Builders of welding wire feeders and small drive carriages need a compact brushed DC servo motor, separately excited. It bolts to the machine's metal frame and turns a pinion or pulley in either direction. The builder's amplifier supplies the field and armature separately, limits armature current and trips if field current fails.

The motor works in dusty workshops, up to 40 °C. It must run alike both ways and turn without detents that the feed would show. Operators must be able to change worn brushes with the motor in place and its housing closed. The machine builder sells on reliability at a middle price: cost matters, but a field failure costs more than the motor. About 6,000 are needed a year.

| Need | Target or limit |
|---|---|
| Supply | 24 V DC; 4.57 A in all at rated load |
| Continuous output | 55 W at 3,000 r/min (0.175 N m) |
| Short peak | 0.5 N m for 5 s from hot, at 11 A armature current |
| Side load on shaft | 30 N, 10 mm ahead of mounting face |
| Room behind mounting face | 130 mm long, 82 mm square |
| Mass | 2 kg at most |
| Machine frame | Four M5 screws on an 85 mm circle; 60 H7 recess, 3 mm deep; 1.5 K/W to the surrounding air |
| Pinion or pulley | 6 mm bore, 2 mm keyway, 13 mm long; inner face 3.5 mm ahead of mounting face |
| Amplifier leads | Ring lugs for M2, at the end away from the shaft |
| Enclosure | IP3X: no opening passes a 2.5 mm probe |

## Design

**What the numbers ask**

Rated torque is 55 W / 314 rad/s = 0.175 N m. Friction and iron loss, 4 W, need about 0.013 N m more. The peak is nearly three times the rated torque, so iron saturation and copper heat both matter. The frame is the heat sink.

**1. Barrel size: set by the mounting screws**

The M5 screws stand 42.5 mm from the axis. A 70 mm barrel leaves 7.5 mm from screw centre to wall, enough for a head and washer. The flange is 73 mm square and 5 mm thick.

**2. Two poles, with the barrel as part of the yoke**

Four poles would let the yoke be thinner, but need four field coils and double the armature's iron frequency from 50 to 100 Hz at 3,000 r/min. Two poles need only two coils and two brushes.

The price is yoke flux. At an estimated 0.82 mWb a pole, half returns each way. The laminated yoke is 4.7 mm thick at its narrowest: 0.41 mWb / (4.7 × 40 mm) = 2.2 T, which is saturated. A barrel of S235 steel adds 3 mm and brings this to about 1.3 T. An aluminium barrel would not.

Poles and yoke are one stamping of M400-50A, 80 sheets of 0.5 mm. Each coil has 480 turns; 24 V / 38 ohm gives 0.63 A, or about 300 ampere-turns a pole. The air gap is 0.4 mm at mid-pole and nearly double at the horns, where the armature's own field is strongest.

**3. An armature that does not cog**

The armature is 38 mm across and 40 mm long, with 12 slots and 24 coils of 10 turns. Its 480 conductors give 480 × 0.82 mWb × 3.1 A / 2π = 0.19 N m in the gap. The core is skewed by one slot pitch, 30°, so tooth and horn never line up along its full length. Each sheet turns 0.375° from the last. A knurled shaft holds them at any angle; a keyway would need sheets of many patterns.

**4. Holding the stator together**

The barrel wall is only 2 mm at the shield spigots, too thin for axial M4 threads. Two M4 × 75 screws instead run between the field coils, 25 mm from the axis, and clamp both shields onto the barrel. At 1 N m each pulls 1 / (0.2 × 0.004) = 1,250 N.

The field stack is held by four M3 screws through the barrel. Threads tapped across the sheets would prise them apart, so each pole has a steel nut bar in a T-slot. A dowel at each end clocks the shields to the poles.

At the drawn fits, spigot and stack play can move the core 0.035 + 0.03 = 0.065 mm off centre, leaving about 0.33 mm of gap.

**5. Shaft and bearings**

A 607 bearing at the front leaves a shoulder on the 7 mm journal for the hub to stop against. A 626 at the rear has the same 19 mm outside. Their centres are 96.5 mm apart. The 30 N load acts 14.5 mm ahead of the front one: 30 × 111 / 96.5 = 34.5 N there, 4.5 N at the rear.

Bending of the C45 shaft is worst at its 6 mm circlip groove: 30 N × 11.5 mm / 21.2 mm³ = 16 MPa. Torsion is worst at the key seat, which leaves a 4.8 mm circle: at 0.5 N m, 500 / 21.7 = 23 MPa.

The front bearing is clamped, so the pinion stays in place. The rear one floats against a wave washer and takes up the armature's expansion.

**6. Brushes reached through a closed cover**

Brushes inside a removable cap would mean opening the motor at each change. Here two 4 × 6 × 12 mm copper-graphite brushes slide in brass sleeves, under screw caps that stand out through the cover. They sit square to the poles, so both directions commutate alike.

The spring gives 1.1 N on a new brush and 0.6 N after 6 mm of wear. The brush's braid ends in a contact disc, which the cap's brass floor clamps to the sleeve, so the current need not pass through the spring.

**7. Terminals that stay when the cover comes off**

Studs on the cover would need four leads with some 25 mm of slack beside the commutator. The phenolic terminal plate is screwed to the rear shield and stands through a window in the cover. The leads can then be cut to length.

The armature leads are 0.75 mm² and run from the outer studs to tags on the brush sleeves. The field leads are 0.25 mm² and pass the rear shield's web in silicone grommets. The long one lies behind a cast curb and is tied down.

**8. Heat**

Field 15 W, armature copper 8 W, brushes 3 W, iron and friction 4 W: 30 W. Through 1.5 K/W the barrel rises 45 K. The armature rises an estimated 72 K, to 112 °C. Wire, varnish and PET laminate insulation are class F, 155 °C.

At 11 A the armature makes 11² × 0.8 = 97 W. Its 103 g of copper warms by 97 / (0.103 × 385) = 2.4 K/s, so 5 s adds 12 K.

**Making 6,000 a year**

- Shields: die-cast A380, with draft; fits are turned afterwards.
- Barrel: turned from steel tube; holes drilled in one jig.
- Laminations: 480,000 of each kind a year, from progressive dies.
- Cover: drawn from 0.8 mm DC01.
- Shaft, bearing retainer, brush sleeves and cap inserts: turned; the shaft's journals and output end are ground.
- End insulators: moulded PA6-GF30. Brush holders and caps: PBT-GF30 moulded round brass.
- Field liners, coil retainers and wedges: PET, cut and shaped hot.
- Terminal studs: cold headed, threads rolled. Terminal plate: pressed phenolic.
- Brush tags and contact discs: stamped brass. Brush springs: coiled. Nut bars: sawn and tapped.
- Bought: bearings, commutator, brushes, wire, slot-liner strip, cord, grommets, terminal lugs and small standard parts.

**Assembly and service**

1. Press the sheets onto the shaft one by one, turning the nest between strokes. Add insulators, liners and commutator; wind, wedge, varnish, skim and balance. Fit slinger and rear bearing.
2. Rivet and wind the field stack, slide it into the barrel and screw it fast.
3. Lower the front shield over the armature. Press on the front bearing by its inner ring; fit circlip and retainer.
4. Add barrel and rear shield; tighten the tie screws from the front.
5. Fit brush holders and terminal plate, solder the leads, then fit the cover.
6. Fit brushes, springs, discs, caps and key; bed in and test.

For a brush change, only the cap comes off.

**Check against the brief**

| Target | Verdict |
|---|---|
| 24 V, 4.57 A | Met by calculation: 3.1 + 0.63 = 3.7 A |
| 55 W at 3,000 r/min | To be tested: about 3,100 r/min calculated at rated torque with warm windings |
| 0.5 N m for 5 s | To be tested: about 0.52 N m in the gap, about 0.51 after friction; heat allows it, at 112 + 12 = 124 °C against 155 °C |
| 30 N side load | Met: 16 MPa at the groove, about 50 MPa if the notch trebles it, against a fatigue strength of some 250 MPa for C45; the 607 bearing takes 34.5 N and 25 N of preload, against a static rating of about 950 N |
| 130 mm long, 82 mm square | Met: 115.5 mm to stud tips, 74 mm across caps |
| 2 kg | Met by estimate: 1.5 kg budgeted, the pieces sum to about 1.65 kg |
| Frame and hub | Met: 60 h7 pilot 2.5 mm high, 5.5 mm holes on 85 mm; 6 mm shaft, 13 mm long from its shoulder at 3.5 mm, with a 2 mm key |
| M2 ring lugs at the rear | Met: four M2 studs |
| 40 °C on 1.5 K/W | Estimated 112 °C armature; to be tested |
| No detents, alike both ways | To be tested |
| Brushes changed in place | Not met inside the 82 mm square, which ends at 41 mm: a cap's top must move out to radius 43.5 mm to clear its sleeve. Before release, the buyer must confirm that the machine will have an opening beside each cap, wide enough for a hand |
| IP3X | Met: widest gap, round a cap, is about 0.9 mm when centred and 1.6 mm pushed aside, against the 2.5 mm probe |
| Reliable in dusty workshops | Not shown: IP3X does not keep dust out. Brush, commutator and bearing life must be tested in such dust; if it falls short, the caps, terminal plate, cover rim and shaft need seals |
| Middle price | Not costed: parts and labour must be priced for 6,000 a year before release |

Weak spots: peak torque has almost no margin; if the test falls short, both cores must be made longer, which also lowers the speed, so that must then be tested again. Brush force nearly halves with wear, so commutation at 11 A must also be tested on worn brushes. There is no shaft seal, only the bearing's own. Pressing sheets singly is slow: 480,000 strokes a year, whose time must go into the costing. Without a metal frame behind the flange, the continuous rating does not hold. The model does not yet include this frame or the openings beside the caps.

design.py (build123d, millimetres) builds the pieces and their assembly, and ends with product, the parts list, where each made piece names the folder of its shop programs. Its other words: bodies: what moves as one, the first standing still; joins: how the copies of a body hold; joints: a tree, each at 0 in the pose drawn; flexible: thin and springy; springs: their two ends; cables: drawn only; order: each copy with the way it comes from, and how far; show: about six seconds of the product at work; stands: false if it is held, hung or bolted down; mounted: what a wall, door or bench holds; in_place: wound, tied or threaded where it sits; yearly: how many are made in a year; spec: the ratings, loads, sizes and flows of such a product; drives: what moves each axis; tools: tool points with their payload. Part 1 of 2:

FILE: design.py
"""Brushed DC servo motor, 70 mm frame, separately excited, rated 24 V, 4.57 A, 55 W at 3000 r/min.

At that load it loses 30 W: field 15, armature copper 8, brushes 3, iron and friction 4. Bolted to a metal frame of 1.5 K/W,
its barrel rises about 45 K and its armature 72 K. Wire, liners, wedges and varnish are of class F, 155 C.
"""
from math import acos, cos, degrees, radians, sin, sqrt, tan

from build123d import *


# Stations (_Z) run along the shaft, from the flange's mounting face toward the terminals.
# Across the shaft, X is level and Y points up.

# Shop allowances
STOCK = 0.5  # on the castings' machined faces
DRAFT_OUT, DRAFT_IN, DRAFT_FINE = 2, 3, 1
CAST_R = 0.8
LEAD_IN = 0.5
EDGE = 0.3
SPIGOT_PLAY = 0.07  # H8/f7
PRESS, LIGHT_PRESS = 0.04, 0.02
M2, M2_5, M3, M4 = 2, 2.5, 3, 4
M2_CLEAR, M2_5_CLEAR, M3_CLEAR, M4_CLEAR = 2.2, 2.7, 3.4, 4.5
M2_5_CORE, M3_CORE, M4_CORE = 2.05, 2.5, 3.3
WASHER_PLAY = 0.1

# Barrel
FRAME_D = 70
BARREL_Z, BARREL_L = 11.5, 64.5
BARREL_BORE, BARREL_STOP_D = 64, 63
REGISTER_D, REGISTER_L = 66, 4
SPIGOT_L, SPIGOT_BORE = 3.5, 62
DOWEL_D, DOWEL_L, DOWEL_INSET, DOWEL_PLAY = 2, 4, 2.2, 0.1  # one under each end clocks a shield to the poles within 0.2 degrees
DOWEL_HOLE_D = DOWEL_D - LIGHT_PRESS
STATOR_SCREW_PITCH, SINK_D = 23.5, 9
STATOR_HEAD_D, STATOR_HEAD_RIM, STATOR_SCREW_L, STATOR_RECESS_ANGLE = 6, 0.25, 8, -20

# Front shield
FLANGE_W, FLANGE_T, FLANGE_R = 73, 5, 8
MOUNT_PCD, MOUNT_HOLE_D = 85, 5.5  # ISO 273 clearance for M5
PILOT_D, PILOT_H = 60, 2.5  # ISO 286 h7
FRONT_WALL, DISH_R = 3.5, 22
HUB_D, HUB_Z, HUB_BORE = 24.5, 9.5, 15.5
RIB_T, RIB_TOP_Z, RIB_ROOT_R = 2.4, 7.5, 0.6
TIE_R, TIE_BOSS_D, TIE_BOSS_Z, TIE_SEAT_D, TIE_SEAT_Z = 25, 12, 12.5, 7.5, 6  # the heads are sunk in the pilot's face
TIE_SCREW_L, TIE_HEAD_D, TIE_WASHER_T = 75, 7, 1.2  # tightened to 1 N m, 1200 N
RETAINER_D, RETAINER_PLAY, RETAINER_NIP = 36, 0.1, 0.2  # the outer ring stands 0.08 to 0.2 proud of the recess's floor, so it is always clamped
SHAFT_HOLE_D, CLIP_ROOM_D, CLIP_ROOM_L = 7.5, 15.5, 1.5
RETAINER_SCREW_R, RETAINER_BOSS_D, RETAINER_SCREW_L, RETAINER_HEAD_D = 13.5, 8.5, 10, 6.72  # tightened to 0.5 N m
RETAINER_ANGLES = (90, 210, 330)

# Ball bearings with low-friction seals, 607-2RZ in front and 626-2RZ at the rear, on k5 journals in H6 bores
BEARING_D, BEARING_W, FRONT_BORE, REAR_BORE = 19, 6, 7, 6
FRONT_RING_D, REAR_RING_D, RING_GAP, BALL_D, RACE_PLAY = 10.8, 10.2, 2.2, 3.5, 0.08
FRONT_JOURNAL_D, REAR_JOURNAL_D, BEARING_SEAT_D = FRONT_BORE + 0.005, REAR_BORE + 0.005, BEARING_D + 0.01
FRONT_BEARING_Z, REAR_BEARING_Z = 1.5, 98
FRONT_STOP_Z = FRONT_BEARING_Z + BEARING_W
RECESS_Z = FRONT_BEARING_Z + RETAINER_NIP
RETAINER_T = PILOT_H + FRONT_BEARING_Z
SHIM_D, SHIM_BORE, SHIM_T = 18.9, 13, 0.2  # DIN 988; a thicker or thinner one sets the wave washer's gap
WAVE_D, WAVE_BORE, WAVE_T, WAVE_GAP, WAVE_SQUEEZE = 18.6, 13.5, 0.23, 0.8, 0.2  # about 25 N of preload
CLIP_GROOVE_D, CLIP_D, CLIP_T = 6, 12, 0.7  # DIN 6799
CLIP_GROOVE_W = CLIP_T + 0.05

# Cover
COVER_BORE, COVER_T, COVER_R, BACK_Z = 65, 0.8, 6.5, 107
COVER_GAP, COVER_PLAY = 0.4, 0.3
CAP_HOLE_D = 16.5
WINDOW_PLAY = 0.3  # round the terminal plate
COVER_SCREW_R, COVER_SCREW_L, COVER_WASHER_D, COVER_WASHER_T = 17.8, 6, 6.2, 0.8

# Rear shield; its heights (_H) count from the barrel's end
RING_Z = BARREL_Z + BARREL_L
RING_D, RING_L = 71.5, 5
SHIELD_H = BACK_Z - COVER_T - RING_Z
COVER_SEAT_L = 3.5
LIP_H = RING_L + COVER_SEAT_L
WEB_H, WEB_T = 2.5, 3
PAD_D, PAD_ROOT_D, PAD_T = 10, 15, 4.5
BRIDGE_R, BRIDGE_T, BRIDGE_W, BRIDGE_ROOF = 22, 6, 21, 4.5
POST_D, LEDGE_X, LEDGE_Y = 6, 12.5, 4.2  # the terminal plate's seats
LEAD_HOLE_D, LEAD_HOLE_R, LOWER_LEAD_ANGLE = 3, 26, -60
GROMMET_D, GROMMET_BORE, GROMMET_LIP = 4, 1.5, 0.7
LEAD_TIE_ANGLE, LEAD_TIE_SPAN, LEAD_TIE_HOLE_D = 60, 4, 1.6
REAR_HUB_H, REAR_HOLE_D = 23, 13
REAR_FLOOR_H = REAR_BEARING_Z + BEARING_W + SHIM_T + WAVE_GAP - RING_Z

# Brush gear, square to the poles, so that both directions run alike; its radii (_R) count from the shaft's axis
BRUSH_Z = 93
BRUSH_H = BRUSH_Z - RING_Z
CAP_D, CAP_HEAD_L, CAP_TOP_R, CAP_CHAMFER = 15, 5, 37, 1
CAP_NECK_D, CAP_BASE_R = 14.4, 25
FLUTES, FLUTE_D, FLUTE_DEPTH = 18, 5, 0.25
CAP_THREAD, CAP_PITCH, CAP_INSERT_D, CAP_FLOOR_T = 10, 0.75, 11.4, 2.5  # seven turns engage, which bear more than the hollow sleeve does
CAP_POCKET_D, CAP_POCKET_L = 3, 1  # for the braid's solder
BRUSH_T, BRUSH_W, BRUSH_L, BRUSH_PLAY = 4, 6, 12, 0.1
BRUSH_NECK_D, BRUSH_NECK_L = 2.8, 1.5
SLEEVE_D, SLEEVE_IN_R, SLEEVE_OUT_R, SLEEVE_THREAD_L = 9, 11, 31.5, 7  # the cover slides over the sleeves' ends
SLEEVE_PILOT_L = 1.3
HOLDER_D, HOLDER_PLAY, HOLDER_FLANGE_D = 14, 0.06, 16
HOLDER_IN_R, HOLDER_SEAT_R, HOLDER_OUT_R, SPOT_FACE_D = 13.5, 20.5, 24, 16.5
SET_SCREW_R, SET_SCREW_L, DOG_D, DOG_L = 16.3, 5, 2, 1  # ISO 4028, only nipped to 0.05 N m and threadlocked
DOG_POCKET_D, DOG_FLOOR = 2.1, 6.2
DISC_D, DISC_T, BRAID_D = 8.6, 0.5, 1
TAG_D, TAG_T, TAG_W, TAG_REACH, TAG_EYE_D = 13.5, 0.5, 4, 10, 1.8
SPRING_D, SPRING_WIRE, SPRING_COILS, SPRING_FREE_L = 3.8, 0.3, 20, 23  # 1.1 N on a new brush, 0.6 N after 6 of wear
CAP_BORE_L = SLEEVE_OUT_R + DISC_T - CAP_BASE_R
CAP_THREAD_L = CAP_BORE_L - 1.5 * CAP_PITCH
CAP_INSERT_L = CAP_BORE_L + CAP_FLOOR_T

# Terminals: the outer studs feed the armature, the inner ones the field; their nuts are tightened to 0.15 N m
STUD_R, STUD_STEP, STUD_TIP_Z = 22, 27, 115.5
STUD_ANGLES = [90 + STUD_STEP * (k - 1.5) for k in range(4)]
PLATE_W, PLATE_PROUD, PLATE_R, PLATE_SPAN = 9, 1.5, 0.8, 142
PLATE_FLOOR, PLATE_POCKET_L, PLATE_POCKET_PLAY, PLATE_RIM, PLATE_RIM_T = 3.5, 1.2, 0.2, 0.8, 2.2
PLATE_SCREW_ANGLES, PLATE_SCREW_L, PLATE_SINK_D, PLATE_SINK_L = (30, 150), 8, 5.4, 2.3
POST_TAP_L, POST_DRILL_L = 6.5, 8
NUT_AF, NUT_H = 4, 1.6
WASHER_D, WASHER_T, LOCK_D, LOCK_T = 5, 0.3, 4.4, 0.5
M2_PITCH = 0.4
STUD_COLLAR_W, STUD_COLLAR_L, STUD_TAIL_L, STUD_RUN_OUT = 3.2, 1.6, 3.2, 0.6
LUG_T, LUG_W, LUG_REACH, LUG_L = 0.5, 2.5, 4, 4
PLATE_T = PLATE_FLOOR + PLATE_POCKET_L
PLATE_Z = BACK_Z + PLATE_PROUD - PLATE_T
POST_H = PLATE_Z - RING_Z
STUD_Z = PLATE_Z + PLATE_POCKET_L
STUD_L = STUD_TIP_Z - STUD_Z
LUG_Z = STUD_Z - STUD_COLLAR_L
STUD_THREADS = [(STUD_RUN_OUT, STUD_L), (-STUD_COLLAR_L - STUD_TAIL_L, -STUD_COLLAR_L - STUD_RUN_OUT)]
BRUSH_LEAD_D, FIELD_LEAD_D = 1.6, 1.2

# Both cores
CORE_Z, CORE_L, SHEET_T = 25.5, 40, 0.5
CORE_MID_Z = CORE_Z + CORE_L / 2
SHEETS = round(CORE_L / SHEET_T)
ARMATURE_D, AIR_GAP = 38, 0.4

# Field: two coils of 480 turns in series, 38 ohms hot, 0.63 A, 305 ampere-turns a pole
FIELD_PLAY = 0.06
YOKE_R, FIELD_SLOT_R = 27, 2.6  # the slots' round ends leave each pole a neck of 24.4
POLE_OFFSET = 0.8  # each pole's face is struck from beyond the axis: the gap doubles toward the horns, where the armature's field is strongest
HORN_R, HORN_ANGLE, HORN_GAP, HORN_TIP_R = 21, 38, 20.5, 0.4
TIE_NOTCH_D = 4.6
RIVET_D, RIVET_HOLE_D, RIVET_X, RIVET_Y = 2.5, 2.6, 8.5, 26
NUT_BAR_W, NUT_BAR_T, NUT_BAR_R, NUT_BAR_PLAY, T_SLOT_W = 6, 5, 30, 0.2, 3.6
FIELD_LINER_T, FIELD_LINER_L, FIELD_LINER_ANGLE = 0.25, 44, 11
COIL_RETAINER_T, COIL_RETAINER_SPAN = 0.5, 75
COIL_GAP, COIL_END_L, COIL_END_IN_R, COIL_END_R, COIL_END_ROUND, COIL_ROOT_ROUND = 11, 10, 20.2, 30.5, 1.5, 1
COIL_NOSE_R = 29.3  # the end turns are formed to a cone, which keeps them clear of the shields' cast bores

# Armature: lap wound, 24 coils of 10 turns, 0.8 ohm hot, 3.1 A at the rated torque
# At 0, 3.1, 6 and 11 A the flux is 0.84, 0.82, 0.77 and 0.65 mWb a pole, and on 24 V it runs at 3420, 3140, 2950 and 2710 r/min
SLOTS, TOOTH_W, SLOT_ROOT_R, SLOT_TOP_R, SLOT_MOUTH = 12, 3.4, 1.4, 17.8, 1.8
SLOT_HALF = 180 / SLOTS
SKEW = 360 / SLOTS  # one slot pitch along the core, so that it doesn't cog
SKEW_LEAD = CORE_L * 360 / SKEW
SLOT_PLAY = 0.06
SLOT_LINER_T, SLOT_LINER_L, SLOT_LINER_LEG = 0.2, 45, 5.5
WEDGE_SPAN, WEDGE_T = 17.5, 0.5
WEDGE_R = SLOT_TOP_R - SLOT_PLAY - WEDGE_T
INSULATOR_T, INSULATOR_L, INSULATOR_PLAY, INSULATOR_RELIEF, INSULATOR_DRAFT = 1.5, 13, 0.4, 0.2, 0.6
INSULATOR_ROOT_D, INSULATOR_TIP_D = 15, 12.4
CROWN_R, CROWN_NOSE_R, CROWN_L, CROWN_ROUND = 16.8, 12.5, 10, 1.6
BINDING_T, BINDING_L = 0.8, 3

# Commutator
BARS = 2 * SLOTS
COMMUTATOR_D, COMMUTATOR_BORE, COMMUTATOR_MOUTH, COMMUTATOR_Z = 20, 8, 8.4, 81.5
BAR_L, BAR_IN_R = 15, 8.5
RISER_L, RISER_R, RISER_SLOT = 3, 11.1, 1
DOVETAIL_R, DOVETAIL_NECK, DOVETAIL_FOOT = 7.4, 0.6, 0.9
MICA_T = 0.5  # undercut as deep as it is thick
HUB_FLANGE_L = 1.5
SLINGER_D, SLINGER_T = 21, 0.8  # it keeps brush dust from the rear bearing, and grease from the bars
BRUSH_BACK_R = COMMUTATOR_D / 2 + BRUSH_L
SPRING_L = SLEEVE_OUT_R - BRUSH_BACK_R

# Shaft
SHAFT_END_D, SHAFT_TIP_Z = 6, -16.5
SHOULDER_Z, SHOULDER_EDGE = -PILOT_H - 1, 0.1  # a hub stops here, 1 clear of the pilot's face
SHAFT_TAIL_Z = REAR_BEARING_Z + BEARING_W
CORE_BORE, COLLAR_D, COLLAR_L = 10, 12, 2  # the core is pressed against the collar
KEY_W, KEY_L, KEY_DEPTH, KEY_Z = 2, 8, 1.2, -10  # DIN 6885 A 2 x 2
KEY_SEAT_W, KEY_SEAT_L = KEY_W - LIGHT_PRESS, KEY_L + 0.1  # P9

AXIS_HEIGHT = FLANGE_W / 2
UP = (Align.CENTER, Align.CENTER, Align.MIN)
DOWN = (Align.CENTER, Align.CENTER, Align.MAX)


def polar(radius, angle):
    return radius * cos(radians(angle)), radius * sin(radians(angle))


def lean(height, draft):
    return height * tan(radians(draft))


def outline(corners, plane=Plane.XY):
    """A face through corners (u, v), or (u, v, radius) where they are rounded."""
    with BuildSketch(plane) as face:
        with BuildLine():
            Polyline(*[corner[:2] for corner in corners], close=True)
        make_face()
        for u, v, radius in (corner for corner in corners if len(corner) == 3):
            fillet(face.vertices().sort_by_distance((u, v, 0))[0], radius)
    return face.sketch


def half_section(corners):
    """The section (r, z) of a round piece."""
    return outline(corners, Plane.XZ)


def sector(inner, outer, span):
    """A part of a ring, centred on +X."""
    with BuildSketch() as face:
        with BuildLine():
            arcs = [CenterArc((0, 0), radius, -span / 2, span) for radius in (outer, inner)]
            for end in (0, 1):
                Line(arcs[0] @ end, arcs[1] @ end)
        make_face()
    return face.sketch


def inside_corners(part):
    """The edges where two faces meet in a sharp hollow."""
    faces_at = {}
    for face in part.faces():
        for edge in face.edges():
            faces_at.setdefault(edge, []).append(face)
    normals = {edge: [face.normal_at(edge @ 0.5) for face in faces] for edge, faces in faces_at.items() if len(faces) == 2}
    return ShapeList(edge for edge, (a, b) in normals.items() if a.get_angle(b) > 20 and part.solid().is_inside(edge @ 0.5 + (a - b) * 0.02))


def ring(outside, bore, length):
    with BuildPart() as piece:
        with BuildSketch():
            Circle(outside / 2)
            Circle(bore / 2, mode=Mode.SUBTRACT)
        extrude(amount=length)
    return piece.part


def skewed(section, length):
    """A section run along the armature's skew, half the length to each side of the core's middle."""
    twist = 360 * length / SKEW_LEAD
    start = Pos(Z=-length / 2) * Rot(Z=-twist / 2) * section.face()
    return Solid.extrude_linear_with_rotation(start, (0, 0, -length / 2), (0, 0, length), twist)


# ---------------------------------------------------------------- housing

def make_barrel():
    outer, register, stop_z = FRAME_D / 2, REGISTER_D / 2, CORE_Z - BARREL_Z
    rear = BARREL_L - REGISTER_L
    with BuildPart() as barrel:
        revolve(half_section([
            (register + EDGE, 0), (outer - EDGE, 0), (outer, EDGE), (outer, BARREL_L - EDGE), (outer - EDGE, BARREL_L),
            (register + EDGE, BARREL_L), (register, BARREL_L - EDGE), (register, rear),
            (BARREL_BORE / 2 + LEAD_IN, rear), (BARREL_BORE / 2, rear - LEAD_IN), (BARREL_BORE / 2, stop_z),
            (BARREL_STOP_D / 2, stop_z), (BARREL_STOP_D / 2, REGISTER_L), (register, REGISTER_L), (register, EDGE)]), Axis.Z)
        for side in (1, -1):
            with Locations(Plane((0, side * outer, CORE_MID_Z - BARREL_Z), x_dir=(0, 0, 1), z_dir=(0, side, 0))):
                with GridLocations(STATOR_SCREW_PITCH, 0, 2, 1):
                    CounterSinkHole(M3_CLEAR / 2, SINK_D / 2, depth=FRAME_D - BARREL_BORE, counter_sink_angle=90)
        with Locations(*[Plane((0, -outer, z), z_dir=(0, -1, 0)) for z in (DOWEL_INSET, BARREL_L - DOWEL_INSET)]):
            Hole(DOWEL_HOLE_D / 2, outer - register + EDGE)
    return barrel.part


def dowel_notch(shoulder, way):
    """The cast notch in the underside of a shield's spigot, with a lead-in."""
    half, root, end = (DOWEL_D + DOWEL_PLAY) / 2, DOWEL_INSET - DOWEL_D / 2 - EDGE, SPIGOT_L + 2 * STOCK
    flank = [(half, root), (half + lean(SPIGOT_L - LEAD_IN - root, DRAFT_FINE), SPIGOT_L - LEAD_IN), (half + end - SPIGOT_L, end)]
    corners = [(x, shoulder + way * z) for x, z in flank + [(-x, z) for x, z in flank[::-1]]]
    with BuildPart() as notch:
        extrude(outline(corners, Plane.XZ.offset(REGISTER_D / 2 - 1)), amount=SPIGOT_L, both=True)
    return notch.part


def front_cores():
    """What the die's front half cores out: the retainer's recess, the bearing's pocket and the tie screws' seats."""
    face, floor, stop = -PILOT_H - STOCK, RECESS_Z - STOCK, FRONT_STOP_Z - STOCK
    recess, seat, bore, pin = RETAINER_D / 2 - STOCK, BEARING_D / 2 - STOCK, HUB_BORE / 2 - STOCK, TIE_SEAT_D / 2 - EDGE
    with BuildPart() as cores:
        revolve(half_section([
            (0, face), (recess, face), (recess - lean(floor - face, DRAFT_IN), floor, CAST_R), (seat, floor),
            (seat - lean(stop - floor, DRAFT_IN), stop, CAST_R), (bore, stop), (bore - lean(HUB_Z - stop, DRAFT_IN), HUB_Z), (0, HUB_Z)]), Axis.Z)
        depth = TIE_SEAT_Z - STOCK - face
        with Locations((TIE_R, 0, face), (-TIE_R, 0, face)):
            Cone(pin, pin - lean(depth, DRAFT_IN), depth, align=UP)
    return cores.part


def front_casting():
    """The front shield as it leaves the die, which parts at the flange's face."""
    top, floor, deck = BARREL_Z + SPIGOT_L + STOCK, FRONT_WALL - PILOT_H, RECESS_Z + FRONT_WALL
    pilot, neck, spigot, bore = PILOT_D / 2 + STOCK, FRAME_D / 2, REGISTER_D / 2 + STOCK, SPIGOT_BORE / 2
    dish = PILOT_D / 2 - FRONT_WALL
    with BuildPart() as casting:
        with BuildSketch(Plane.XY.offset(-STOCK)):
            RectangleRounded(FLANGE_W, FLANGE_W, FLANGE_R)
        extrude(amount=FLANGE_T + STOCK, taper=DRAFT_OUT)
        fillet(casting.edges().group_by(Axis.Z)[-1], LEAD_IN)
        # Pilot, neck and spigot
        revolve(half_section([
            (0, -PILOT_H - STOCK), (pilot - lean(PILOT_H, DRAFT_IN), -PILOT_H - STOCK), (pilot, -STOCK, CAST_R), (neck, -STOCK), (neck, FLANGE_T),
            (neck - lean(BARREL_Z + STOCK - FLANGE_T, DRAFT_FINE), BARREL_Z + STOCK), (spigot, BARREL_Z + STOCK),
            (spigot - lean(SPIGOT_L, DRAFT_OUT), top), (0, top)]), Axis.Z)
        on_back = casting.edges().filter_by(GeomType.CIRCLE).filter_by_position(Axis.Z, FLANGE_T - 0.01, FLANGE_T + 0.01)
        fillet(on_back.sort_by(SortBy.RADIUS)[-1], CAST_R)
        # Hollow round the hub
        revolve(half_section([
            (0, HUB_Z), (HUB_D / 2, HUB_Z), (HUB_D / 2 + lean(HUB_Z - deck, DRAFT_IN), deck, CAST_R), (DISH_R, deck, CAST_R),
            (DISH_R + lean(deck - floor, DRAFT_IN), floor, CAST_R), (dish, floor, CAST_R), (dish + PILOT_H, FRONT_WALL),
            (bore - lean(top - FRONT_WALL, DRAFT_IN), FRONT_WALL, CAST_R), (bore, top), (0, top)]), Axis.Z, mode=Mode.SUBTRACT)
        # Ribs, and bosses for the retainer and tie screws
        with BuildSketch(Plane.XY.offset(floor)):
            with PolarLocations((RETAINER_SCREW_R + bore) / 2, len(RETAINER_ANGLES), RETAINER_ANGLES[0]):
                Rectangle(bore - RETAINER_SCREW_R, RIB_T)
        extrude(amount=RIB_TOP_Z - floor, taper=DRAFT_IN)
        with Locations(*[(*polar(RETAINER_SCREW_R, angle), RECESS_Z) for angle in RETAINER_ANGLES]):
            Cone(RETAINER_BOSS_D / 2, RETAINER_BOSS_D / 2 - lean(HUB_Z - RECESS_Z, DRAFT_IN), HUB_Z - RECESS_Z, align=UP)
        for side in (1, -1):
            inner, outer, half = side * (TIE_R - TIE_BOSS_D / 2), side * BARREL_BORE / 2, TIE_BOSS_D / 2
            boss = [(inner, -half, half - LEAD_IN), (outer, -half), (outer, half), (inner, half, half - LEAD_IN)]
            extrude(outline(boss[::side], Plane.XY.offset(floor)), amount=TIE_BOSS_Z - floor, taper=DRAFT_IN)
        fillet([edge for edge in inside_corners(casting.part) if not edge.is_closed], RIB_ROOT_R)
        add(front_cores(), mode=Mode.SUBTRACT)
        add(dowel_notch(BARREL_Z, 1), mode=Mode.SUBTRACT)
    return casting.part


def pilot_profile():
    """The turned mounting side of the front shield, from the axis outward."""
    pilot = PILOT_D / 2
    return [(0, -PILOT_H), (pilot - LEAD_IN, -PILOT_H), (pilot, LEAD_IN - PILOT_H), (pilot, 0), (FLANGE_W / sqrt(2), 0)]


def spigot_profile(shoulder, way):
    """A shield's turned spigot, from its end to the rim of its shoulder."""
    spigot, end = (REGISTER_D - SPIGOT_PLAY) / 2, shoulder + way * SPIGOT_L
    return [(SPIGOT_BORE / 2 - 1, end), (spigot - LEAD_IN, end), (spigot, end - way * LEAD_IN), (spigot, shoulder), (RING_D / 2 + 1, shoulder)]


def front_seat_profile():
    """The retainer's recess and the front bearing's bore, from the pilot's face inward."""
    recess, seat, bore = (RETAINER_D + RETAINER_PLAY) / 2, BEARING_SEAT_D / 2, HUB_BORE / 2
    return [(recess + EDGE, -PILOT_H), (recess, EDGE - PILOT_H), (recess, RECESS_Z), (seat + EDGE, RECESS_Z), (seat, RECESS_Z + EDGE),
            (seat, FRONT_STOP_Z), (bore, FRONT_STOP_Z), (bore, HUB_Z + STOCK)]


def turned_off(profile, z):
    """All that lies between a turned profile and the plane at z."""
    return half_section([*profile, (profile[-1][0], z), (profile[0][0], z)])


def make_front_shield():
    with BuildPart() as shield:
        add(front_casting())
        revolve(turned_off(pilot_profile(), -2 * PILOT_H), Axis.Z, mode=Mode.SUBTRACT)
        revolve(turned_off(spigot_profile(BARREL_Z, 1), CORE_Z), Axis.Z, mode=Mode.SUBTRACT)
        revolve(half_section([(0, -PILOT_H), *front_seat_profile(), (0, HUB_Z + STOCK)]), Axis.Z, mode=Mode.SUBTRACT)
        with PolarLocations(MOUNT_PCD / 2, 4, 45):
            Hole(MOUNT_HOLE_D / 2)
        with Locations(*[polar(RETAINER_SCREW_R, angle) for angle in RETAINER_ANGLES]):
            Hole(M3 / 2)
        with Locations(*[Plane((side * TIE_R, 0, -PILOT_H), z_dir=(0, 0, -1)) for side in (1, -1)]):
            CounterBoreHole(M4_CLEAR / 2, TIE_SEAT_D / 2, PILOT_H + TIE_SEAT_Z)
    return shield.part


def rear_room():
    """The hollow under the rear shield's web and bridge, from the spigot's end to the back."""
    top, roof, end = SHIELD_H + STOCK, SHIELD_H - BRIDGE_ROOF, -SPIGOT_L - STOCK
    bore, leg, seat, floor = SPIGOT_BORE / 2, BRIDGE_R - BRIDGE_T, BEARING_D / 2 - STOCK, REAR_FLOOR_H - STOCK
    hub = HUB_D / 2 - LEAD_IN
    return [(bore, end), (bore - lean(WEB_H - end, DRAFT_IN), WEB_H, CAST_R), (leg, WEB_H), (leg - lean(roof - WEB_H, DRAFT_OUT), roof, CAST_R),
            (hub + lean(roof - REAR_HUB_H, DRAFT_IN), roof, LEAD_IN), (hub, REAR_HUB_H), (seat, REAR_HUB_H), (seat - lean(floor - REAR_HUB_H, DRAFT_IN), floor, CAST_R),
            (REAR_HOLE_D / 2 + lean(top - floor, DRAFT_IN), floor), (REAR_HOLE_D / 2, top)]


def bridge_window():
    """The opening on each side of the bridge. It stops at the lip, and leaves a curb between the leads and the commutator."""
    top = SHIELD_H + 2 * STOCK
    slope = lean(top - LIP_H, DRAFT_OUT)
    with BuildPart() as window:
        revolve(half_section([(HUB_D / 2 + slope, LIP_H), (FRAME_D / 2, LIP_H), (FRAME_D / 2, top), (HUB_D / 2, top)]), Axis.Z)
        with BuildSketch(Plane.YZ):
            with Locations((0, LIP_H)):
                Trapezoid(BRIDGE_W + 2 * slope, top - LIP_H, 90 - DRAFT_OUT, align=(Align.CENTER, Align.MIN))
        extrude(amount=FRAME_D, both=True, mode=Mode.SUBTRACT)
    return window.part


def tie_pads():
    """The thickening under the web that carries the tie screws' threads."""
    with BuildPart() as pads:
        with Locations((0, 0, WEB_H)):
            with PolarLocations(TIE_R, 2):
                Cone(PAD_D / 2, PAD_ROOT_D / 2, PAD_T, align=DOWN)
        Cylinder(BARREL_BORE / 2, SHIELD_H, mode=Mode.INTERSECT)
    return pads.part


def rear_casting():
    """The rear shield as it leaves the die: a ring with a closed web, and a bridge along X that carries brushes, bearing and terminal plate."""
    top, web = SHIELD_H + STOCK, WEB_H + WEB_T
    rim, seat, spigot, inside = RING_D / 2 + STOCK, COVER_BORE / 2 + STOCK, REGISTER_D / 2 + STOCK, SPIGOT_BORE / 2 - LEAD_IN
    with BuildPart() as casting:
        revolve(outline([
            *rear_room(), (BRIDGE_R - lean(top - web, DRAFT_OUT), top), (BRIDGE_R, web, LEAD_IN),
            (inside - lean(LIP_H - web, DRAFT_IN), web, LEAD_IN), (inside, LIP_H), (seat - lean(COVER_SEAT_L, DRAFT_OUT), LIP_H), (seat, RING_L + STOCK, CAST_R),
            (rim - lean(RING_L + 2 * STOCK, DRAFT_OUT), RING_L + STOCK), (rim, -STOCK), (spigot, -STOCK, CAST_R),
            (spigot - lean(SPIGOT_L, DRAFT_OUT), -SPIGOT_L - STOCK)], Plane.YZ), Axis.Z)
        add(bridge_window(), mode=Mode.SUBTRACT)
        add(tie_pads())
        fillet(inside_corners(casting.part).filter_by_position(Axis.Z, -SPIGOT_L, WEB_H + 0.01), RIB_ROOT_R)
        # A ledge and a post under each end of the terminal plate
        with BuildSketch(Plane.XY.offset(POST_H)):
            with GridLocations(2 * LEDGE_X + BRIDGE_W, 0, 2, 1):
                with Locations((0, LEDGE_Y + BRIDGE_W / 2)):
                    RectangleRounded(BRIDGE_W, BRIDGE_W, POST_D / 2)
        extrude(amount=PLATE_T, taper=-DRAFT_IN, mode=Mode.SUBTRACT)
        with Locations(*[(*polar(STUD_R, angle), web) for angle in PLATE_SCREW_ANGLES]):
            Cone(POST_D / 2 + lean(POST_H - web, DRAFT_OUT), POST_D / 2, POST_H - web, align=UP)
        add(dowel_notch(0, -1), mode=Mode.SUBTRACT)
    return casting.part


def ring_profile():
    """The cover's seat and the ring, from the seat's end toward the barrel."""
    seat, rim = (COVER_BORE - COVER_PLAY) / 2, RING_D / 2
    return [(seat - LEAD_IN, LIP_H), (seat, LIP_H - LEAD_IN), (seat, RING_L), (rim - LEAD_IN, RING_L), (rim, RING_L - LEAD_IN), (rim, LEAD_IN)]


def lead_holes():
    """Where the field's leads pass the web: the upper coil's in line with its lug."""
    return [polar(LEAD_HOLE_R, angle) for angle in (STUD_ANGLES[2], LOWER_LEAD_ANGLE)]


def lead_tie_holes():
    return [polar(LEAD_HOLE_R + side * LEAD_TIE_SPAN / 2, LEAD_TIE_ANGLE) for side in (1, -1)]


def make_rear_shield():
    rim = RING_D / 2
    with BuildPart() as shield:
        add(rear_casting())
        split(bisect_by=Plane.XY.offset(SHIELD_H), keep=Keep.BOTTOM)
        revolve(turned_off(spigot_profile(0, -1), -2 * SPIGOT_L), Axis.Z, mode=Mode.SUBTRACT)
        revolve(turned_off([*ring_profile(), (rim - LEAD_IN, 0), (rim + 1, 0)], SHIELD_H), Axis.Z, mode=Mode.SUBTRACT)
        with Locations(Plane((0, 0, REAR_HUB_H), z_dir=(0, 0, -1))):
            CounterSinkHole(BEARING_SEAT_D / 2, BEARING_SEAT_D / 2 + LEAD_IN, REAR_FLOOR_H - REAR_HUB_H, 90)
        with Locations(*[Plane((side * TIE_R, 0, WEB_H - PAD_T), z_dir=(0, 0, -1)) for side in (1, -1)]):
            CounterSinkHole(M4 / 2, M4 / 2 + LEAD_IN, PAD_T + WEB_T + 1, 90)
        with Locations((0, 0, WEB_H + WEB_T)):
            with Locations(*lead_holes()):
                CounterSinkHole(LEAD_HOLE_D / 2, LEAD_HOLE_D / 2 + EDGE, WEB_T + 1, 90)
            with Locations(*lead_tie_holes()):
                Hole(LEAD_TIE_HOLE_D / 2, WEB_T + 1)
        with Locations(*[(*polar(STUD_R, angle), POST_H) for angle in PLATE_SCREW_ANGLES]):
            Hole(M2_5 / 2, POST_TAP_L)
            Hole(M2_5_CORE / 2, POST_DRILL_L)
        for side in (1, -1):  # holder bores, set screws and cover screws
            with Locations(Plane((side * BRIDGE_R, 0, BRUSH_H), z_dir=(side, 0, 0))):
                CounterBoreHole(HOLDER_D / 2, SPOT_FACE_D / 2, BRIDGE_R - HOLDER_SEAT_R, BRIDGE_R - HOLDER_IN_R + LEAD_IN)
            with Locations(Plane((side * SET_SCREW_R, 0, BRUSH_H), z_dir=(0, -1, 0))):
                Cylinder(M3 / 2, BRIDGE_W, align=UP, mode=Mode.SUBTRACT)
            with Locations((side * COVER_SCREW_R, 0, SHIELD_H)):
                Hole(M3 / 2, SHIELD_H - BRUSH_H)
    return shield.part


def plate_outline(margin=0.0):
    """The terminal plate's arc, grown by a margin all round."""
    with BuildSketch() as arc:
        add(sector(STUD_R - PLATE_W / 2, STUD_R + PLATE_W / 2, PLATE_SPAN), rotation=90)
        fillet(arc.vertices(), PLATE_R)
        if margin:
            offset(amount=margin)
    return arc.sketch


def make_cover():
    """It carries no wire: the terminal plate stands through its window."""
    with BuildPart() as cover:
        Cylinder(COVER_BORE / 2 + COVER_T, BACK_Z - RING_Z - RING_L - COVER_GAP, align=DOWN, rotation=(0, 0, -90))
        fillet(cover.edges().sort_by(Axis.Z)[-1], COVER_R)
        offset(amount=-COVER_T, openings=cover.faces().sort_by(Axis.Z)[0])
        with BuildSketch():
            add(plate_outline(WINDOW_PLAY))
            with PolarLocations(COVER_SCREW_R, 2):
                Circle(M3_CLEAR / 2)
        extrude(amount=-2 * COVER_T, mode=Mode.SUBTRACT)
        with Locations(Plane((0, 0, BRUSH_Z - BACK_Z), z_dir=(1, 0, 0))):
            Hole(CAP_HOLE_D / 2)
    return cover.part


def make_bearing_retainer():
    """A cap in the pilot's recess; it bears on the outer ring only."""
    with BuildPart() as retainer:
        Cylinder(RETAINER_D / 2, RETAINER_T, align=UP)
        chamfer(retainer.edges().filter_by(GeomType.CIRCLE), EDGE)
        with Locations((0, 0, RETAINER_T)):
            CounterBoreHole(SHAFT_HOLE_D / 2, CLIP_ROOM_D / 2, CLIP_ROOM_L)
        with Locations(*[Plane((*polar(RETAINER_SCREW_R, angle), 0), z_dir=(0, 0, -1)) for angle in RETAINER_ANGLES]):
            CounterSinkHole(M3_CLEAR / 2, RETAINER_HEAD_D / 2, counter_sink_angle=90)
    return retainer.part


# ---------------------------------------------------------------- field

def field_slot(inset=0.0):
    """The room on the +X side between pole horns and yoke, less an inset all round."""
    horn, yoke = HORN_R + inset, YOKE_R - inset
    upper = [polar(horn, HORN_ANGLE), polar(yoke, HORN_ANGLE + degrees(acos(horn / yoke)))]
    lower = [(x, -y) for x, y in upper]
    with BuildSketch() as slot:
        with BuildLine():
            Polyline(*lower)
            ThreePointArc(lower[-1], (yoke, 0), upper[-1])
            Polyline(*upper[::-1])
            ThreePointArc(upper[0], (horn, 0), lower[0])
        make_face()
        fillet(slot.vertices().group_by(Axis.X)[0], FIELD_SLOT_R - inset)
    return slot.sketch


def t_slot():
    """The slot in the back of the upper pole that takes a nut bar."""
    half, floor, mouth = (NUT_BAR_W + NUT_BAR_PLAY) / 2, NUT_BAR_R - NUT_BAR_T - NUT_BAR_PLAY, BARREL_BORE / 2 + SHEET_T
    right = [(half, floor, SHEET_T / 2), (half, NUT_BAR_R, SHEET_T / 2), (T_SLOT_W / 2, NUT_BAR_R, SHEET_T / 2), (T_SLOT_W / 2, mouth, SHEET_T / 2)]
    return right + [(-x, y, radius) for x, y, radius in right[::-1]]


def pole_bore():
    with BuildSketch() as bore:
        for side, mode in ((1, Mode.ADD), (-1, Mode.INTERSECT)):
            with Locations((0, side * POLE_OFFSET)):
                Circle(ARMATURE_D / 2 + AIR_GAP + POLE_OFFSET, mode=mode)
    return bore.sketch


def make_field_lamination():
    with BuildPart() as lamination:
        with BuildSketch() as sheet:
            Circle((BARREL_BORE - FIELD_PLAY) / 2)
            add(pole_bore(), mode=Mode.SUBTRACT)
            Rectangle(HORN_R + YOKE_R, HORN_GAP, mode=Mode.SUBTRACT)
            for turn in (0, 180):
                add(field_slot(), rotation=turn, mode=Mode.SUBTRACT)
                add(outline(t_slot()), rotation=turn, mode=Mode.SUBTRACT)
            fillet(sheet.vertices().filter_by(lambda tip: abs(abs(tip.Y) - HORN_GAP / 2) < 0.01), HORN_TIP_R)
            with GridLocations(2 * TIE_R, 0, 2, 1):
                Circle(TIE_NOTCH_D / 2, mode=Mode.SUBTRACT)
            with GridLocations(2 * RIVET_X, 2 * RIVET_Y, 2, 2):
                Circle(RIVET_HOLE_D / 2, mode=Mode.SUBTRACT)
        extrude(amount=SHEET_T)
    return lamination.part


def make_nut_bar():  # it carries the stator screws' threads, in place of holes tapped across the stack
    with BuildPart() as bar:
        with BuildSketch():
            RectangleRounded(NUT_BAR_W, NUT_BAR_T, EDGE)
        extrude(amount=CORE_L / 2, both=True)
        with Locations(Plane.ZX):
            with GridLocations(STATOR_SCREW_PITCH, 0, 2, 1):
                Hole(M3 / 2)
    return bar.part


def field_liner_section():
    middle = (HORN_R + YOKE_R) / 2
    with BuildSketch() as section:
        add(field_slot())
        add(field_slot(FIELD_LINER_T), mode=Mode.SUBTRACT)
        add(outline([(0, 0), polar(middle, HORN_ANGLE), polar(middle, FIELD_LINER_ANGLE), polar(FRAME_D, FIELD_LINER_ANGLE), (0, FRAME_D)]), mode=Mode.INTERSECT)
    return section.sketch


def make_field_liner():
    with BuildPart() as liner:
        extrude(field_liner_section(), amount=FIELD_LINER_L / 2, both=True)
    return liner.part


def make_coil_retainer():
    """A curved strip that lies behind two horns' tips and keeps both coils off the armature."""
    with BuildPart() as retainer:
        extrude(sector(HORN_R, HORN_R + COIL_RETAINER_T, COIL_RETAINER_SPAN), amount=FIELD_LINER_L / 2, both=True)
    return retainer.part


def make_field_coil():  # the turns are drawn as one bundle
    inner, start, end = HORN_R + COIL_RETAINER_T, FIELD_LINER_L / 2, FIELD_LINER_L / 2 + COIL_END_L
    with BuildPart() as coil:
        # End turns, arched over the armature
        revolve(half_section([(COIL_END_IN_R, start, COIL_ROOT_ROUND), (COIL_END_R, start, COIL_ROOT_ROUND),
                              (COIL_NOSE_R, end, COIL_END_ROUND), (COIL_END_IN_R, end, COIL_END_ROUND)]), Axis.Z, 180)
        side_view = [(COIL_GAP / 2, 0), (FRAME_D, 0), (FRAME_D, end + 1), (COIL_GAP / 2, end + 1, COIL_END_L)]
        extrude(outline(side_view, Plane.YZ), amount=FRAME_D, both=True, mode=Mode.INTERSECT)
        # Coil sides, in the slots
        with BuildSketch():
            for turn in (0, 180):
                add(field_slot(FIELD_LINER_T), rotation=turn)
            Circle(inner, mode=Mode.SUBTRACT)
            split(bisect_by=Plane.ZX.offset(COIL_GAP / 2))
        extrude(amount=start)
        mirror(about=Plane.XY)
    return coil.part


# ---------------------------------------------------------------- armature

def shaft_front_profile():
    """From the output end to the collar."""
    end, journal, body, collar = SHAFT_END_D / 2, FRONT_JOURNAL_D / 2, CORE_BORE / 2, CORE_Z - COLLAR_L
    return [(end - LEAD_IN, SHAFT_TIP_Z), (end, SHAFT_TIP_Z + LEAD_IN), (end, SHOULDER_Z), (journal - SHOULDER_EDGE, SHOULDER_Z), (journal, SHOULDER_Z + SHOULDER_EDGE),
            (journal, FRONT_STOP_Z), (body - EDGE, FRONT_STOP_Z), (body, FRONT_STOP_Z + EDGE), (body, collar), (COLLAR_D / 2, collar)]


def shaft_rear_profile():
    """From the tail to the collar: journal, commutator seat, core seat. Both seats are knurled."""
    steps = [(REAR_JOURNAL_D / 2, SHAFT_TAIL_Z), ((COMMUTATOR_BORE + LIGHT_PRESS) / 2, REAR_BEARING_Z),
             ((CORE_BORE + PRESS) / 2, COMMUTATOR_Z - HUB_FLANGE_L), (COLLAR_D / 2, CORE_Z)]
    corners = [corner for (r, start), (_, end) in zip(steps, steps[1:]) for corner in ((r - EDGE, start), (r, start - EDGE), (r, end))]
    return [*corners, steps[-1]]


def make_shaft():
    with BuildPart() as shaft:
        revolve(half_section([(0, SHAFT_TIP_Z), *shaft_front_profile(), *shaft_rear_profile()[::-1], (0, SHAFT_TAIL_Z)]), Axis.Z)
        with Locations((0, 0, FRONT_BEARING_Z - CLIP_GROOVE_W)):
            add(ring(COLLAR_D, CLIP_GROOVE_D, CLIP_GROOVE_W), mode=Mode.SUBTRACT)
        with BuildSketch(Plane((0, KEY_DEPTH - SHAFT_END_D / 2, KEY_Z), x_dir=(0, 0, 1), z_dir=(0, -1, 0))):
            SlotOverall(KEY_SEAT_L, KEY_SEAT_W)
        extrude(amount=KEY_W, mode=Mode.SUBTRACT)
    return shaft.part


def slot_vee(top, inset=0.0):
    """The round-bottomed vee between two parallel teeth, along +X out to the radius top, less an inset."""
    apex = (TOOTH_W / 2 + inset) / sin(radians(SLOT_HALF))
    half = lean(top - apex, SLOT_HALF)
    with BuildSketch() as vee:
        add(outline([(top, half), (apex, 0, SLOT_ROOT_R - inset), (top, -half)]))
        add(sector(apex, top, 4 * SLOT_HALF), mode=Mode.INTERSECT)
    return vee.sketch


def armature_slot(relief=0.0):
    with BuildSketch() as slot:
        add(slot_vee(SLOT_TOP_R, -relief))
        with Locations((SLOT_TOP_R, 0)):
            Rectangle(2 * (ARMATURE_D / 2 + SHEET_T - SLOT_TOP_R), SLOT_MOUTH + 2 * relief)
        fillet(slot.vertices().filter_by(lambda corner: corner.X > WEDGE_R), SHEET_T / 2)
    return slot.sketch


def slotted_disc(diameter, bore, relief=0.0):
    slot = armature_slot(relief)
    with BuildSketch() as disc:
        Circle(diameter / 2)
        Circle(bore / 2, mode=Mode.SUBTRACT)
        with PolarLocations(0, SLOTS):
            add(slot, mode=Mode.SUBTRACT)
    return disc.sketch


def make_armature_lamination():
    with BuildPart() as lamination:
        extrude(slotted_disc(ARMATURE_D, CORE_BORE), amount=SHEET_T)
    return lamination.part


def insulator_pocket():
    """The room for the shaft's collar."""
    pocket, depth = (COLLAR_D + INSULATOR_PLAY) / 2, COLLAR_L + INSULATOR_PLAY / 2
    with BuildPart() as room:
        Cone(pocket, pocket - lean(depth, DRAFT_FINE), depth, align=UP)
    return room.part


def make_end_insulator():
    """Its slots are wider than the core's, as the skewed liners cross them at a slant."""
    bore, slope = (CORE_BORE + INSULATOR_PLAY) / 2, lean(INSULATOR_L - INSULATOR_T, INSULATOR_DRAFT)
    with BuildPart() as insulator:
        extrude(slotted_disc(ARMATURE_D - 2 * EDGE, 2 * bore, INSULATOR_RELIEF), amount=INSULATOR_T)
        revolve(half_section([(bore, INSULATOR_T), (INSULATOR_ROOT_D / 2, INSULATOR_T), (INSULATOR_TIP_D / 2, INSULATOR_L), (bore + slope, INSULATOR_L)]), Axis.Z)
        add(insulator_pocket(), mode=Mode.SUBTRACT)
    return insulator.part


def slot_liner_section():
    centre, outside = (TOOTH_W / 2 + SLOT_ROOT_R) / sin(radians(SLOT_HALF)), SLOT_ROOT_R - SLOT_PLAY
    with BuildSketch() as section:
        with Locations((centre, 0)):
            add(sector(outside - SLOT_LINER_T, outside, 180 - 2 * SLOT_HALF), rotation=180)
            with Locations(*[Rot(Z=side * SLOT_HALF) * Pos(SLOT_LINER_LEG / 2, side * (outside - SLOT_LINER_T / 2)) for side in (1, -1)]):
                Rectangle(SLOT_LINER_LEG, SLOT_LINER_T)
    return section.sketch


def make_slot_liner():
    with BuildPart() as liner:
        add(skewed(slot_liner_section(), SLOT_LINER_L))
    return liner.part


def make_slot_wedge():
    with BuildPart() as wedge:
        add(skewed(sector(WEDGE_R, WEDGE_R + WEDGE_T, WEDGE_SPAN), SLOT_LINER_L))
    return wedge.part


def make_armature_winding():  # the 24 coils are drawn as one body
    start, end = SLOT_LINER_L / 2, SLOT_LINER_L / 2 + CROWN_L
    root, tip = (INSULATOR_ROOT_D + INSULATOR_PLAY) / 2, (INSULATOR_TIP_D + INSULATOR_PLAY) / 2
    bundle = skewed(slot_vee(WEDGE_R, SLOT_PLAY + SLOT_LINER_T), SLOT_LINER_L + 2 * LEAD_IN)
    with BuildPart() as winding:
        revolve(half_section([(root, start), (CROWN_R, start), (CROWN_R, start + CROWN_L / 2, CROWN_L / 2),
                              (CROWN_NOSE_R, end, CROWN_ROUND), (tip, end, CROWN_ROUND)]), Axis.Z)
        mirror(about=Plane.XY)
        with PolarLocations(0, SLOTS):
            add(bundle)
        # A pair of coil ends to each riser
        with BuildSketch(Plane.XY.offset(end)):
            with PolarLocations(RISER_R - RISER_SLOT / 2, BARS):
                Circle(RISER_SLOT / 2)
        extrude(amount=COMMUTATOR_Z + RISER_L - CORE_MID_Z - end)
    return winding.part


def bar_section():
    """The drawn copper wedge with its dovetail, along +X."""
    half = 180 / BARS
    flank = [(r, lean(r, half) - MICA_T / 2 / cos(radians(half))) for r in (BAR_IN_R, RISER_R)]
    side = [(DOVETAIL_R, DOVETAIL_FOOT / 2), (BAR_IN_R, DOVETAIL_NECK / 2), *flank]
    return [(x, -y) for x, y in side] + side[::-1]


def make_commutator_bar():
    with BuildPart() as bar:
        extrude(outline(bar_section()), amount=BAR_L)
        with Locations((0, 0, RISER_L)):
            add(ring(ARMATURE_D, COMMUTATOR_D, BAR_L), rotation=(0, 0, 180), mode=Mode.SUBTRACT)
        with Locations((RISER_R, 0)):
            Box(2 * RISER_SLOT, RISER_SLOT, RISER_L, align=UP, mode=Mode.SUBTRACT)
    return bar.part


def make_mica():
    inner = Vector(bar_section()[2]).rotate(Axis.Z, 180 / BARS).X
    with BuildPart() as mica:
        with Locations((inner, 0)):
            Box(COMMUTATOR_D / 2 - MICA_T - inner, MICA_T, BAR_L, align=(Align.MIN, Align.CENTER, Align.MIN))
    return mica.part

def make_commutator_hub():
    root = [corner for corner in bar_section() if corner[0] < RISER_R]
    groove = root[2::-1] + root[:2:-1]  # shoulder, neck and foot of one bar's dovetail, and out again
    rim = [Vector(corner).rotate(Axis.Z, 360 / BARS * k) for k in range(BARS) for corner in groove]
    with BuildPart() as hub:
        extrude(outline([(corner.X, corner.Y) for corner in rim]), amount=BAR_L)
        Cylinder(BAR_IN_R + MICA_T, HUB_FLANGE_L, align=DOWN)
        with Locations(Plane((0, 0, -HUB_FLANGE_L), z_dir=(0, 0, -1))):
            CounterSinkHole(COMMUTATOR_BORE / 2, COMMUTATOR_MOUTH / 2, counter_sink_angle=90)
    return hub.part


# ---------------------------------------------------------------- brush gear; Z points away from the shaft, X along it

def make_brush_sleeve():
    with BuildPart() as sleeve:
        Cylinder(SLEEVE_D / 2, HOLDER_OUT_R - SLEEVE_IN_R, align=DOWN)
        Cylinder(CAP_THREAD / 2, SLEEVE_OUT_R - SLEEVE_PILOT_L - HOLDER_OUT_R, align=UP)
        rims = sleeve.edges().filter_by(GeomType.CIRCLE).sort_by(Axis.Z)
        chamfer([rims[0], rims[-1]], LEAD_IN)
        Cylinder(CAP_THREAD / 2 - LEAD_IN, SLEEVE_OUT_R - HOLDER_OUT_R, align=UP)
        with BuildSketch():
            Rectangle(BRUSH_W + BRUSH_PLAY, BRUSH_T + BRUSH_PLAY)
        extrude(amount=SLEEVE_OUT_R, both=True, mode=Mode.SUBTRACT)
    return sleeve.part


def holder_moulding(stock):
    """With stock on its seat, which is turned afterwards."""
    bore, body, flange = SLEEVE_D / 2, (HOLDER_D - HOLDER_PLAY) / 2, HOLDER_FLANGE_D / 2
    seat, nose = HOLDER_SEAT_R - HOLDER_OUT_R, HOLDER_IN_R - HOLDER_OUT_R
    with BuildPart() as moulding:
        revolve(half_section([(bore, nose), (body - LEAD_IN, nose), (body + stock / 2, nose + LEAD_IN), (body + stock, seat), (flange, seat),
                              (flange + lean(seat, DRAFT_OUT), 0), (bore, 0)]), Axis.Z)
    return moulding.part


def make_brush_holder():
    with BuildPart() as holder:
        add(holder_moulding(0))
        # The set screw's dog stands in this pocket: it keeps the holder in by its shape, and squares the brush to the bars
        with Locations(Plane((0, DOG_FLOOR, SET_SCREW_R - HOLDER_OUT_R), z_dir=(0, 1, 0))):
            Cylinder(DOG_POCKET_D / 2, DOG_L, align=UP, mode=Mode.SUBTRACT)
    return holder.part


def make_brush_cap():
    neck, rim = CAP_TOP_R - CAP_HEAD_L - CAP_BASE_R, CAP_D / 2 + lean(CAP_HEAD_L, DRAFT_FINE)
    with BuildPart() as cap:
        with Locations((0, 0, neck)):
            Cone(rim, CAP_D / 2, CAP_HEAD_L, align=UP)
            chamfer(cap.edges().sort_by(Axis.Z)[-1], CAP_CHAMFER)
            with PolarLocations(rim - FLUTE_DEPTH + FLUTE_D / 2, FLUTES):
                Cylinder(FLUTE_D / 2, 3 * CAP_HEAD_L, rotation=(0, -DRAFT_FINE, 0), mode=Mode.SUBTRACT)
        Cone(CAP_NECK_D / 2, CAP_NECK_D / 2 + lean(neck, DRAFT_FINE), neck, align=UP)
        Cylinder(CAP_INSERT_D / 2, CAP_INSERT_L, align=UP, mode=Mode.SUBTRACT)
    return cap.part


def make_cap_insert():
    """A brass cup. Its floor clamps the contact disc to the sleeve, metal on metal; should it slacken,
    the spring holds the disc to the floor, and the current passes through the thread."""
    with BuildPart() as insert:
        Cylinder(CAP_INSERT_D / 2, CAP_INSERT_L, align=UP)
        with Locations(Plane((0, 0, 0), z_dir=(0, 0, -1))):
            CounterBoreHole((CAP_THREAD - CAP_PITCH) / 2, CAP_THREAD / 2, CAP_THREAD_L, CAP_BORE_L)
            Hole(CAP_POCKET_D / 2, CAP_BORE_L + CAP_POCKET_L)
    return insert.part


def make_brush_tag():
    with BuildPart() as tag:
        with BuildSketch() as blank:
            Circle(TAG_D / 2)
            SlotCenterPoint((TAG_REACH / 2, 0), (TAG_REACH, 0), TAG_W)
            fillet(blank.vertices().group_by(Axis.X)[0], 2 * TAG_T)
            Circle((CAP_THREAD + BRUSH_PLAY) / 2, mode=Mode.SUBTRACT)
            with Locations((TAG_REACH, 0)):
                Circle(TAG_EYE_D / 2, mode=Mode.SUBTRACT)
        extrude(amount=TAG_T)
    return tag.part


def make_contact_disc():
    return ring(DISC_D, BRAID_D + BRUSH_PLAY, DISC_T)


def make_brush_spring():
    return ring(SPRING_D, SPRING_D - 2 * SPRING_WIRE, SPRING_L)


def make_brush():
    with BuildPart() as brush:
        Box(BRUSH_W, BRUSH_T, BRUSH_BACK_R, align=DOWN)
        Cylinder(BRUSH_NECK_D / 2, BRUSH_NECK_L, align=UP)
        with Locations((0, 0, -BRUSH_BACK_R)):
            Cylinder(COMMUTATOR_D / 2, BRUSH_W, rotation=(0, 90, 0), mode=Mode.SUBTRACT)
    return brush.part


# ---------------------------------------------------------------- terminals

def stud_pins():
    """The terminal plate's stud holes, as the mould's pins form them."""
    with BuildPart() as pins:
        with Locations(*[(*polar(STUD_R, angle), -PLATE_RIM_T) for angle in STUD_ANGLES]):
            Cone(M2_CLEAR / 2 + lean(PLATE_T, DRAFT_FINE), M2_CLEAR / 2, PLATE_T, align=UP)
    return pins.part


def make_terminal_plate():
    """Screwed to the rear shield. Each stud's collar and outer washer face each other across its solid floor."""
    with BuildPart() as plate:
        with BuildSketch():
            add(plate_outline())
        extrude(amount=PLATE_T - PLATE_RIM_T, taper=DRAFT_FINE)
        with BuildSketch():  # the rim under the cover
            add(plate_outline(PLATE_RIM))
        extrude(amount=-PLATE_RIM_T, taper=DRAFT_FINE)
        with BuildSketch(Plane.XY.offset(-PLATE_RIM_T)):
            with PolarLocations(STUD_R, len(STUD_ANGLES), STUD_ANGLES[0], STUD_STEP * len(STUD_ANGLES)):
                RectangleRounded(STUD_COLLAR_W + PLATE_POCKET_PLAY, STUD_COLLAR_W + PLATE_POCKET_PLAY, LEAD_IN)
        extrude(amount=PLATE_POCKET_L, mode=Mode.SUBTRACT)
        add(stud_pins(), mode=Mode.SUBTRACT)
        with Locations(*[(*polar(STUD_R, angle), PLATE_T - PLATE_RIM_T) for angle in PLATE_SCREW_ANGLES]):
            CounterBoreHole(M2_5_CLEAR / 2, PLATE_SINK_D / 2, PLATE_SINK_L)
    return plate.part


def make_terminal_stud():
    """Its square collar sits in the plate; the inner lug is nutted to the collar, so no contact bears on plastic."""
    with BuildPart() as stud:
        Cylinder(M2 / 2, STUD_L, align=UP)
        Cylinder(M2 / 2, STUD_COLLAR_L + STUD_TAIL_L, align=DOWN)
        chamfer(stud.edges().filter_by(GeomType.CIRCLE), EDGE)
        with BuildSketch():
            RectangleRounded(STUD_COLLAR_W, STUD_COLLAR_W, LEAD_IN)
        extrude(amount=-STUD_COLLAR_L)
    return stud.part


def make_solder_lug():
    with BuildPart() as lug:
        Cylinder(WASHER_D / 2, LUG_T, align=DOWN)
        inner, outer = LUG_REACH - LUG_T / 2, LUG_REACH + LUG_T / 2
        tail = [(0, 0), (outer, 0, 2 * LUG_T), (outer, -LUG_L), (inner, -LUG_L), (inner, -LUG_T, LUG_T), (0, -LUG_T)]
        extrude(outline(tail, Plane.XZ), amount=LUG_W / 2, both=True)
        Hole(M2_CLEAR / 2)
    return lug.part


def make_lead_tie():
    """A loop through two holes in the rear shield's web and over the lower coil's lead."""
    width, height = LEAD_TIE_SPAN - BINDING_T, WEB_T + FIELD_LEAD_D
    with BuildPart() as tie:
        with BuildSketch(Plane.XZ):
            with Locations((0, height / 2)):
                RectangleRounded(width + 2 * BINDING_T, height + 2 * BINDING_T, BINDING_T)
                Rectangle(width, height, mode=Mode.SUBTRACT)
        extrude(amount=BINDING_T / 2, both=True)
    return tie.part


# ---------------------------------------------------------------- standard parts

def cross_recess(span, width, depth):
    with BuildPart() as recess:
        Cone(width / 2, span / 2, depth, align=DOWN)
        with BuildSketch():
            Rectangle(span, width)
            Rectangle(width, span)
            Rectangle(2 * width, 2 * width, rotation=45)
        extrude(amount=-depth, mode=Mode.INTERSECT)
    return recess.part


def hex_socket(across_flats, depth):
    with BuildPart() as socket:
        with BuildSketch():
            RegularPolygon(across_flats / 2, 6, major_radius=False)
        extrude(amount=-depth)
    return socket.part


def screw(thread, length, head, drive):
    """A screw with its shank toward -Z; head: its section from the shank to the top."""
    top = head[-1][1]
    with BuildPart() as piece:
        revolve(half_section([(0, -length), (thread / 2 - EDGE, -length), (thread / 2, EDGE - length), *head, (0, top)]), Axis.Z)
        with Locations((0, 0, top)):
            add(drive, mode=Mode.SUBTRACT)
    return piece.part


def make_stator_screw():
    head = [(M3 / 2, (M3 - STATOR_HEAD_D) / 2), (STATOR_HEAD_D / 2, 0), (STATOR_HEAD_D / 2, STATOR_HEAD_RIM)]
    return screw(M3, STATOR_SCREW_L - STATOR_HEAD_RIM, head, cross_recess(3.4, 0.7, 1.8))


def make_retainer_screw():
    return screw(M3, RETAINER_SCREW_L, [(M3 / 2, (M3 - RETAINER_HEAD_D) / 2), (RETAINER_HEAD_D / 2, 0)], hex_socket(2, 1.3))


def make_tie_screw():
    return screw(M4, TIE_SCREW_L, [(M4 / 2, 0), (TIE_HEAD_D / 2, 0), (TIE_HEAD_D / 2, M4 - EDGE), (TIE_HEAD_D / 2 - EDGE, M4)], hex_socket(3, 2.2))


def make_cover_screw():
    return screw(M3, COVER_SCREW_L, [(M3 / 2, 0), (2.8, 0), (2.8, 2.4, 1.2)], cross_recess(3, 0.7, 1.6))


def make_plate_screw():
    return screw(M2_5, PLATE_SCREW_L, [(M2_5 / 2, 0), (2.5, 0), (2.5, 2.1, 1.1)], cross_recess(2.7, 0.6, 1.4))


def make_set_screw():
    with BuildPart() as piece:
        add(screw(M3, SET_SCREW_L - DOG_L, [(M3 / 2, 0)], hex_socket(1.5, 1.6)))
        with Locations((0, 0, DOG_L - SET_SCREW_L)):
            Cylinder(DOG_D / 2, DOG_L, align=DOWN)
    return piece.part


def make_grommet():
    with BuildPart() as grommet:
        with Locations((0, 0, -GROMMET_LIP)):
            Cylinder(GROMMET_D / 2, WEB_T + 2 * GROMMET_LIP, align=UP)
        fillet(grommet.edges().filter_by(GeomType.CIRCLE), EDGE)
        add(ring(2 * GROMMET_D, LEAD_HOLE_D, WEB_T), mode=Mode.SUBTRACT)
        Hole(GROMMET_BORE / 2)
    return grommet.part


def make_dowel():
    with BuildPart() as dowel:
        Cylinder(DOWEL_D / 2, DOWEL_L, align=UP)
        chamfer(dowel.edges().filter_by(GeomType.CIRCLE), DOWEL_D / 10)
    return dowel.part


def make_terminal_nut():
    flat, corner = NUT_AF / 2, NUT_AF / 2 + LEAD_IN
    with BuildPart() as nut:
        revolve(half_section([(M2 / 2, 0), (flat - 0.1, 0), (corner, EDGE), (corner, NUT_H - EDGE), (flat - 0.1, NUT_H), (M2 / 2, NUT_H)]), Axis.Z)
        with BuildSketch():
            RegularPolygon(flat, 6, major_radius=False)
        extrude(amount=NUT_H, mode=Mode.INTERSECT)
    return nut.part
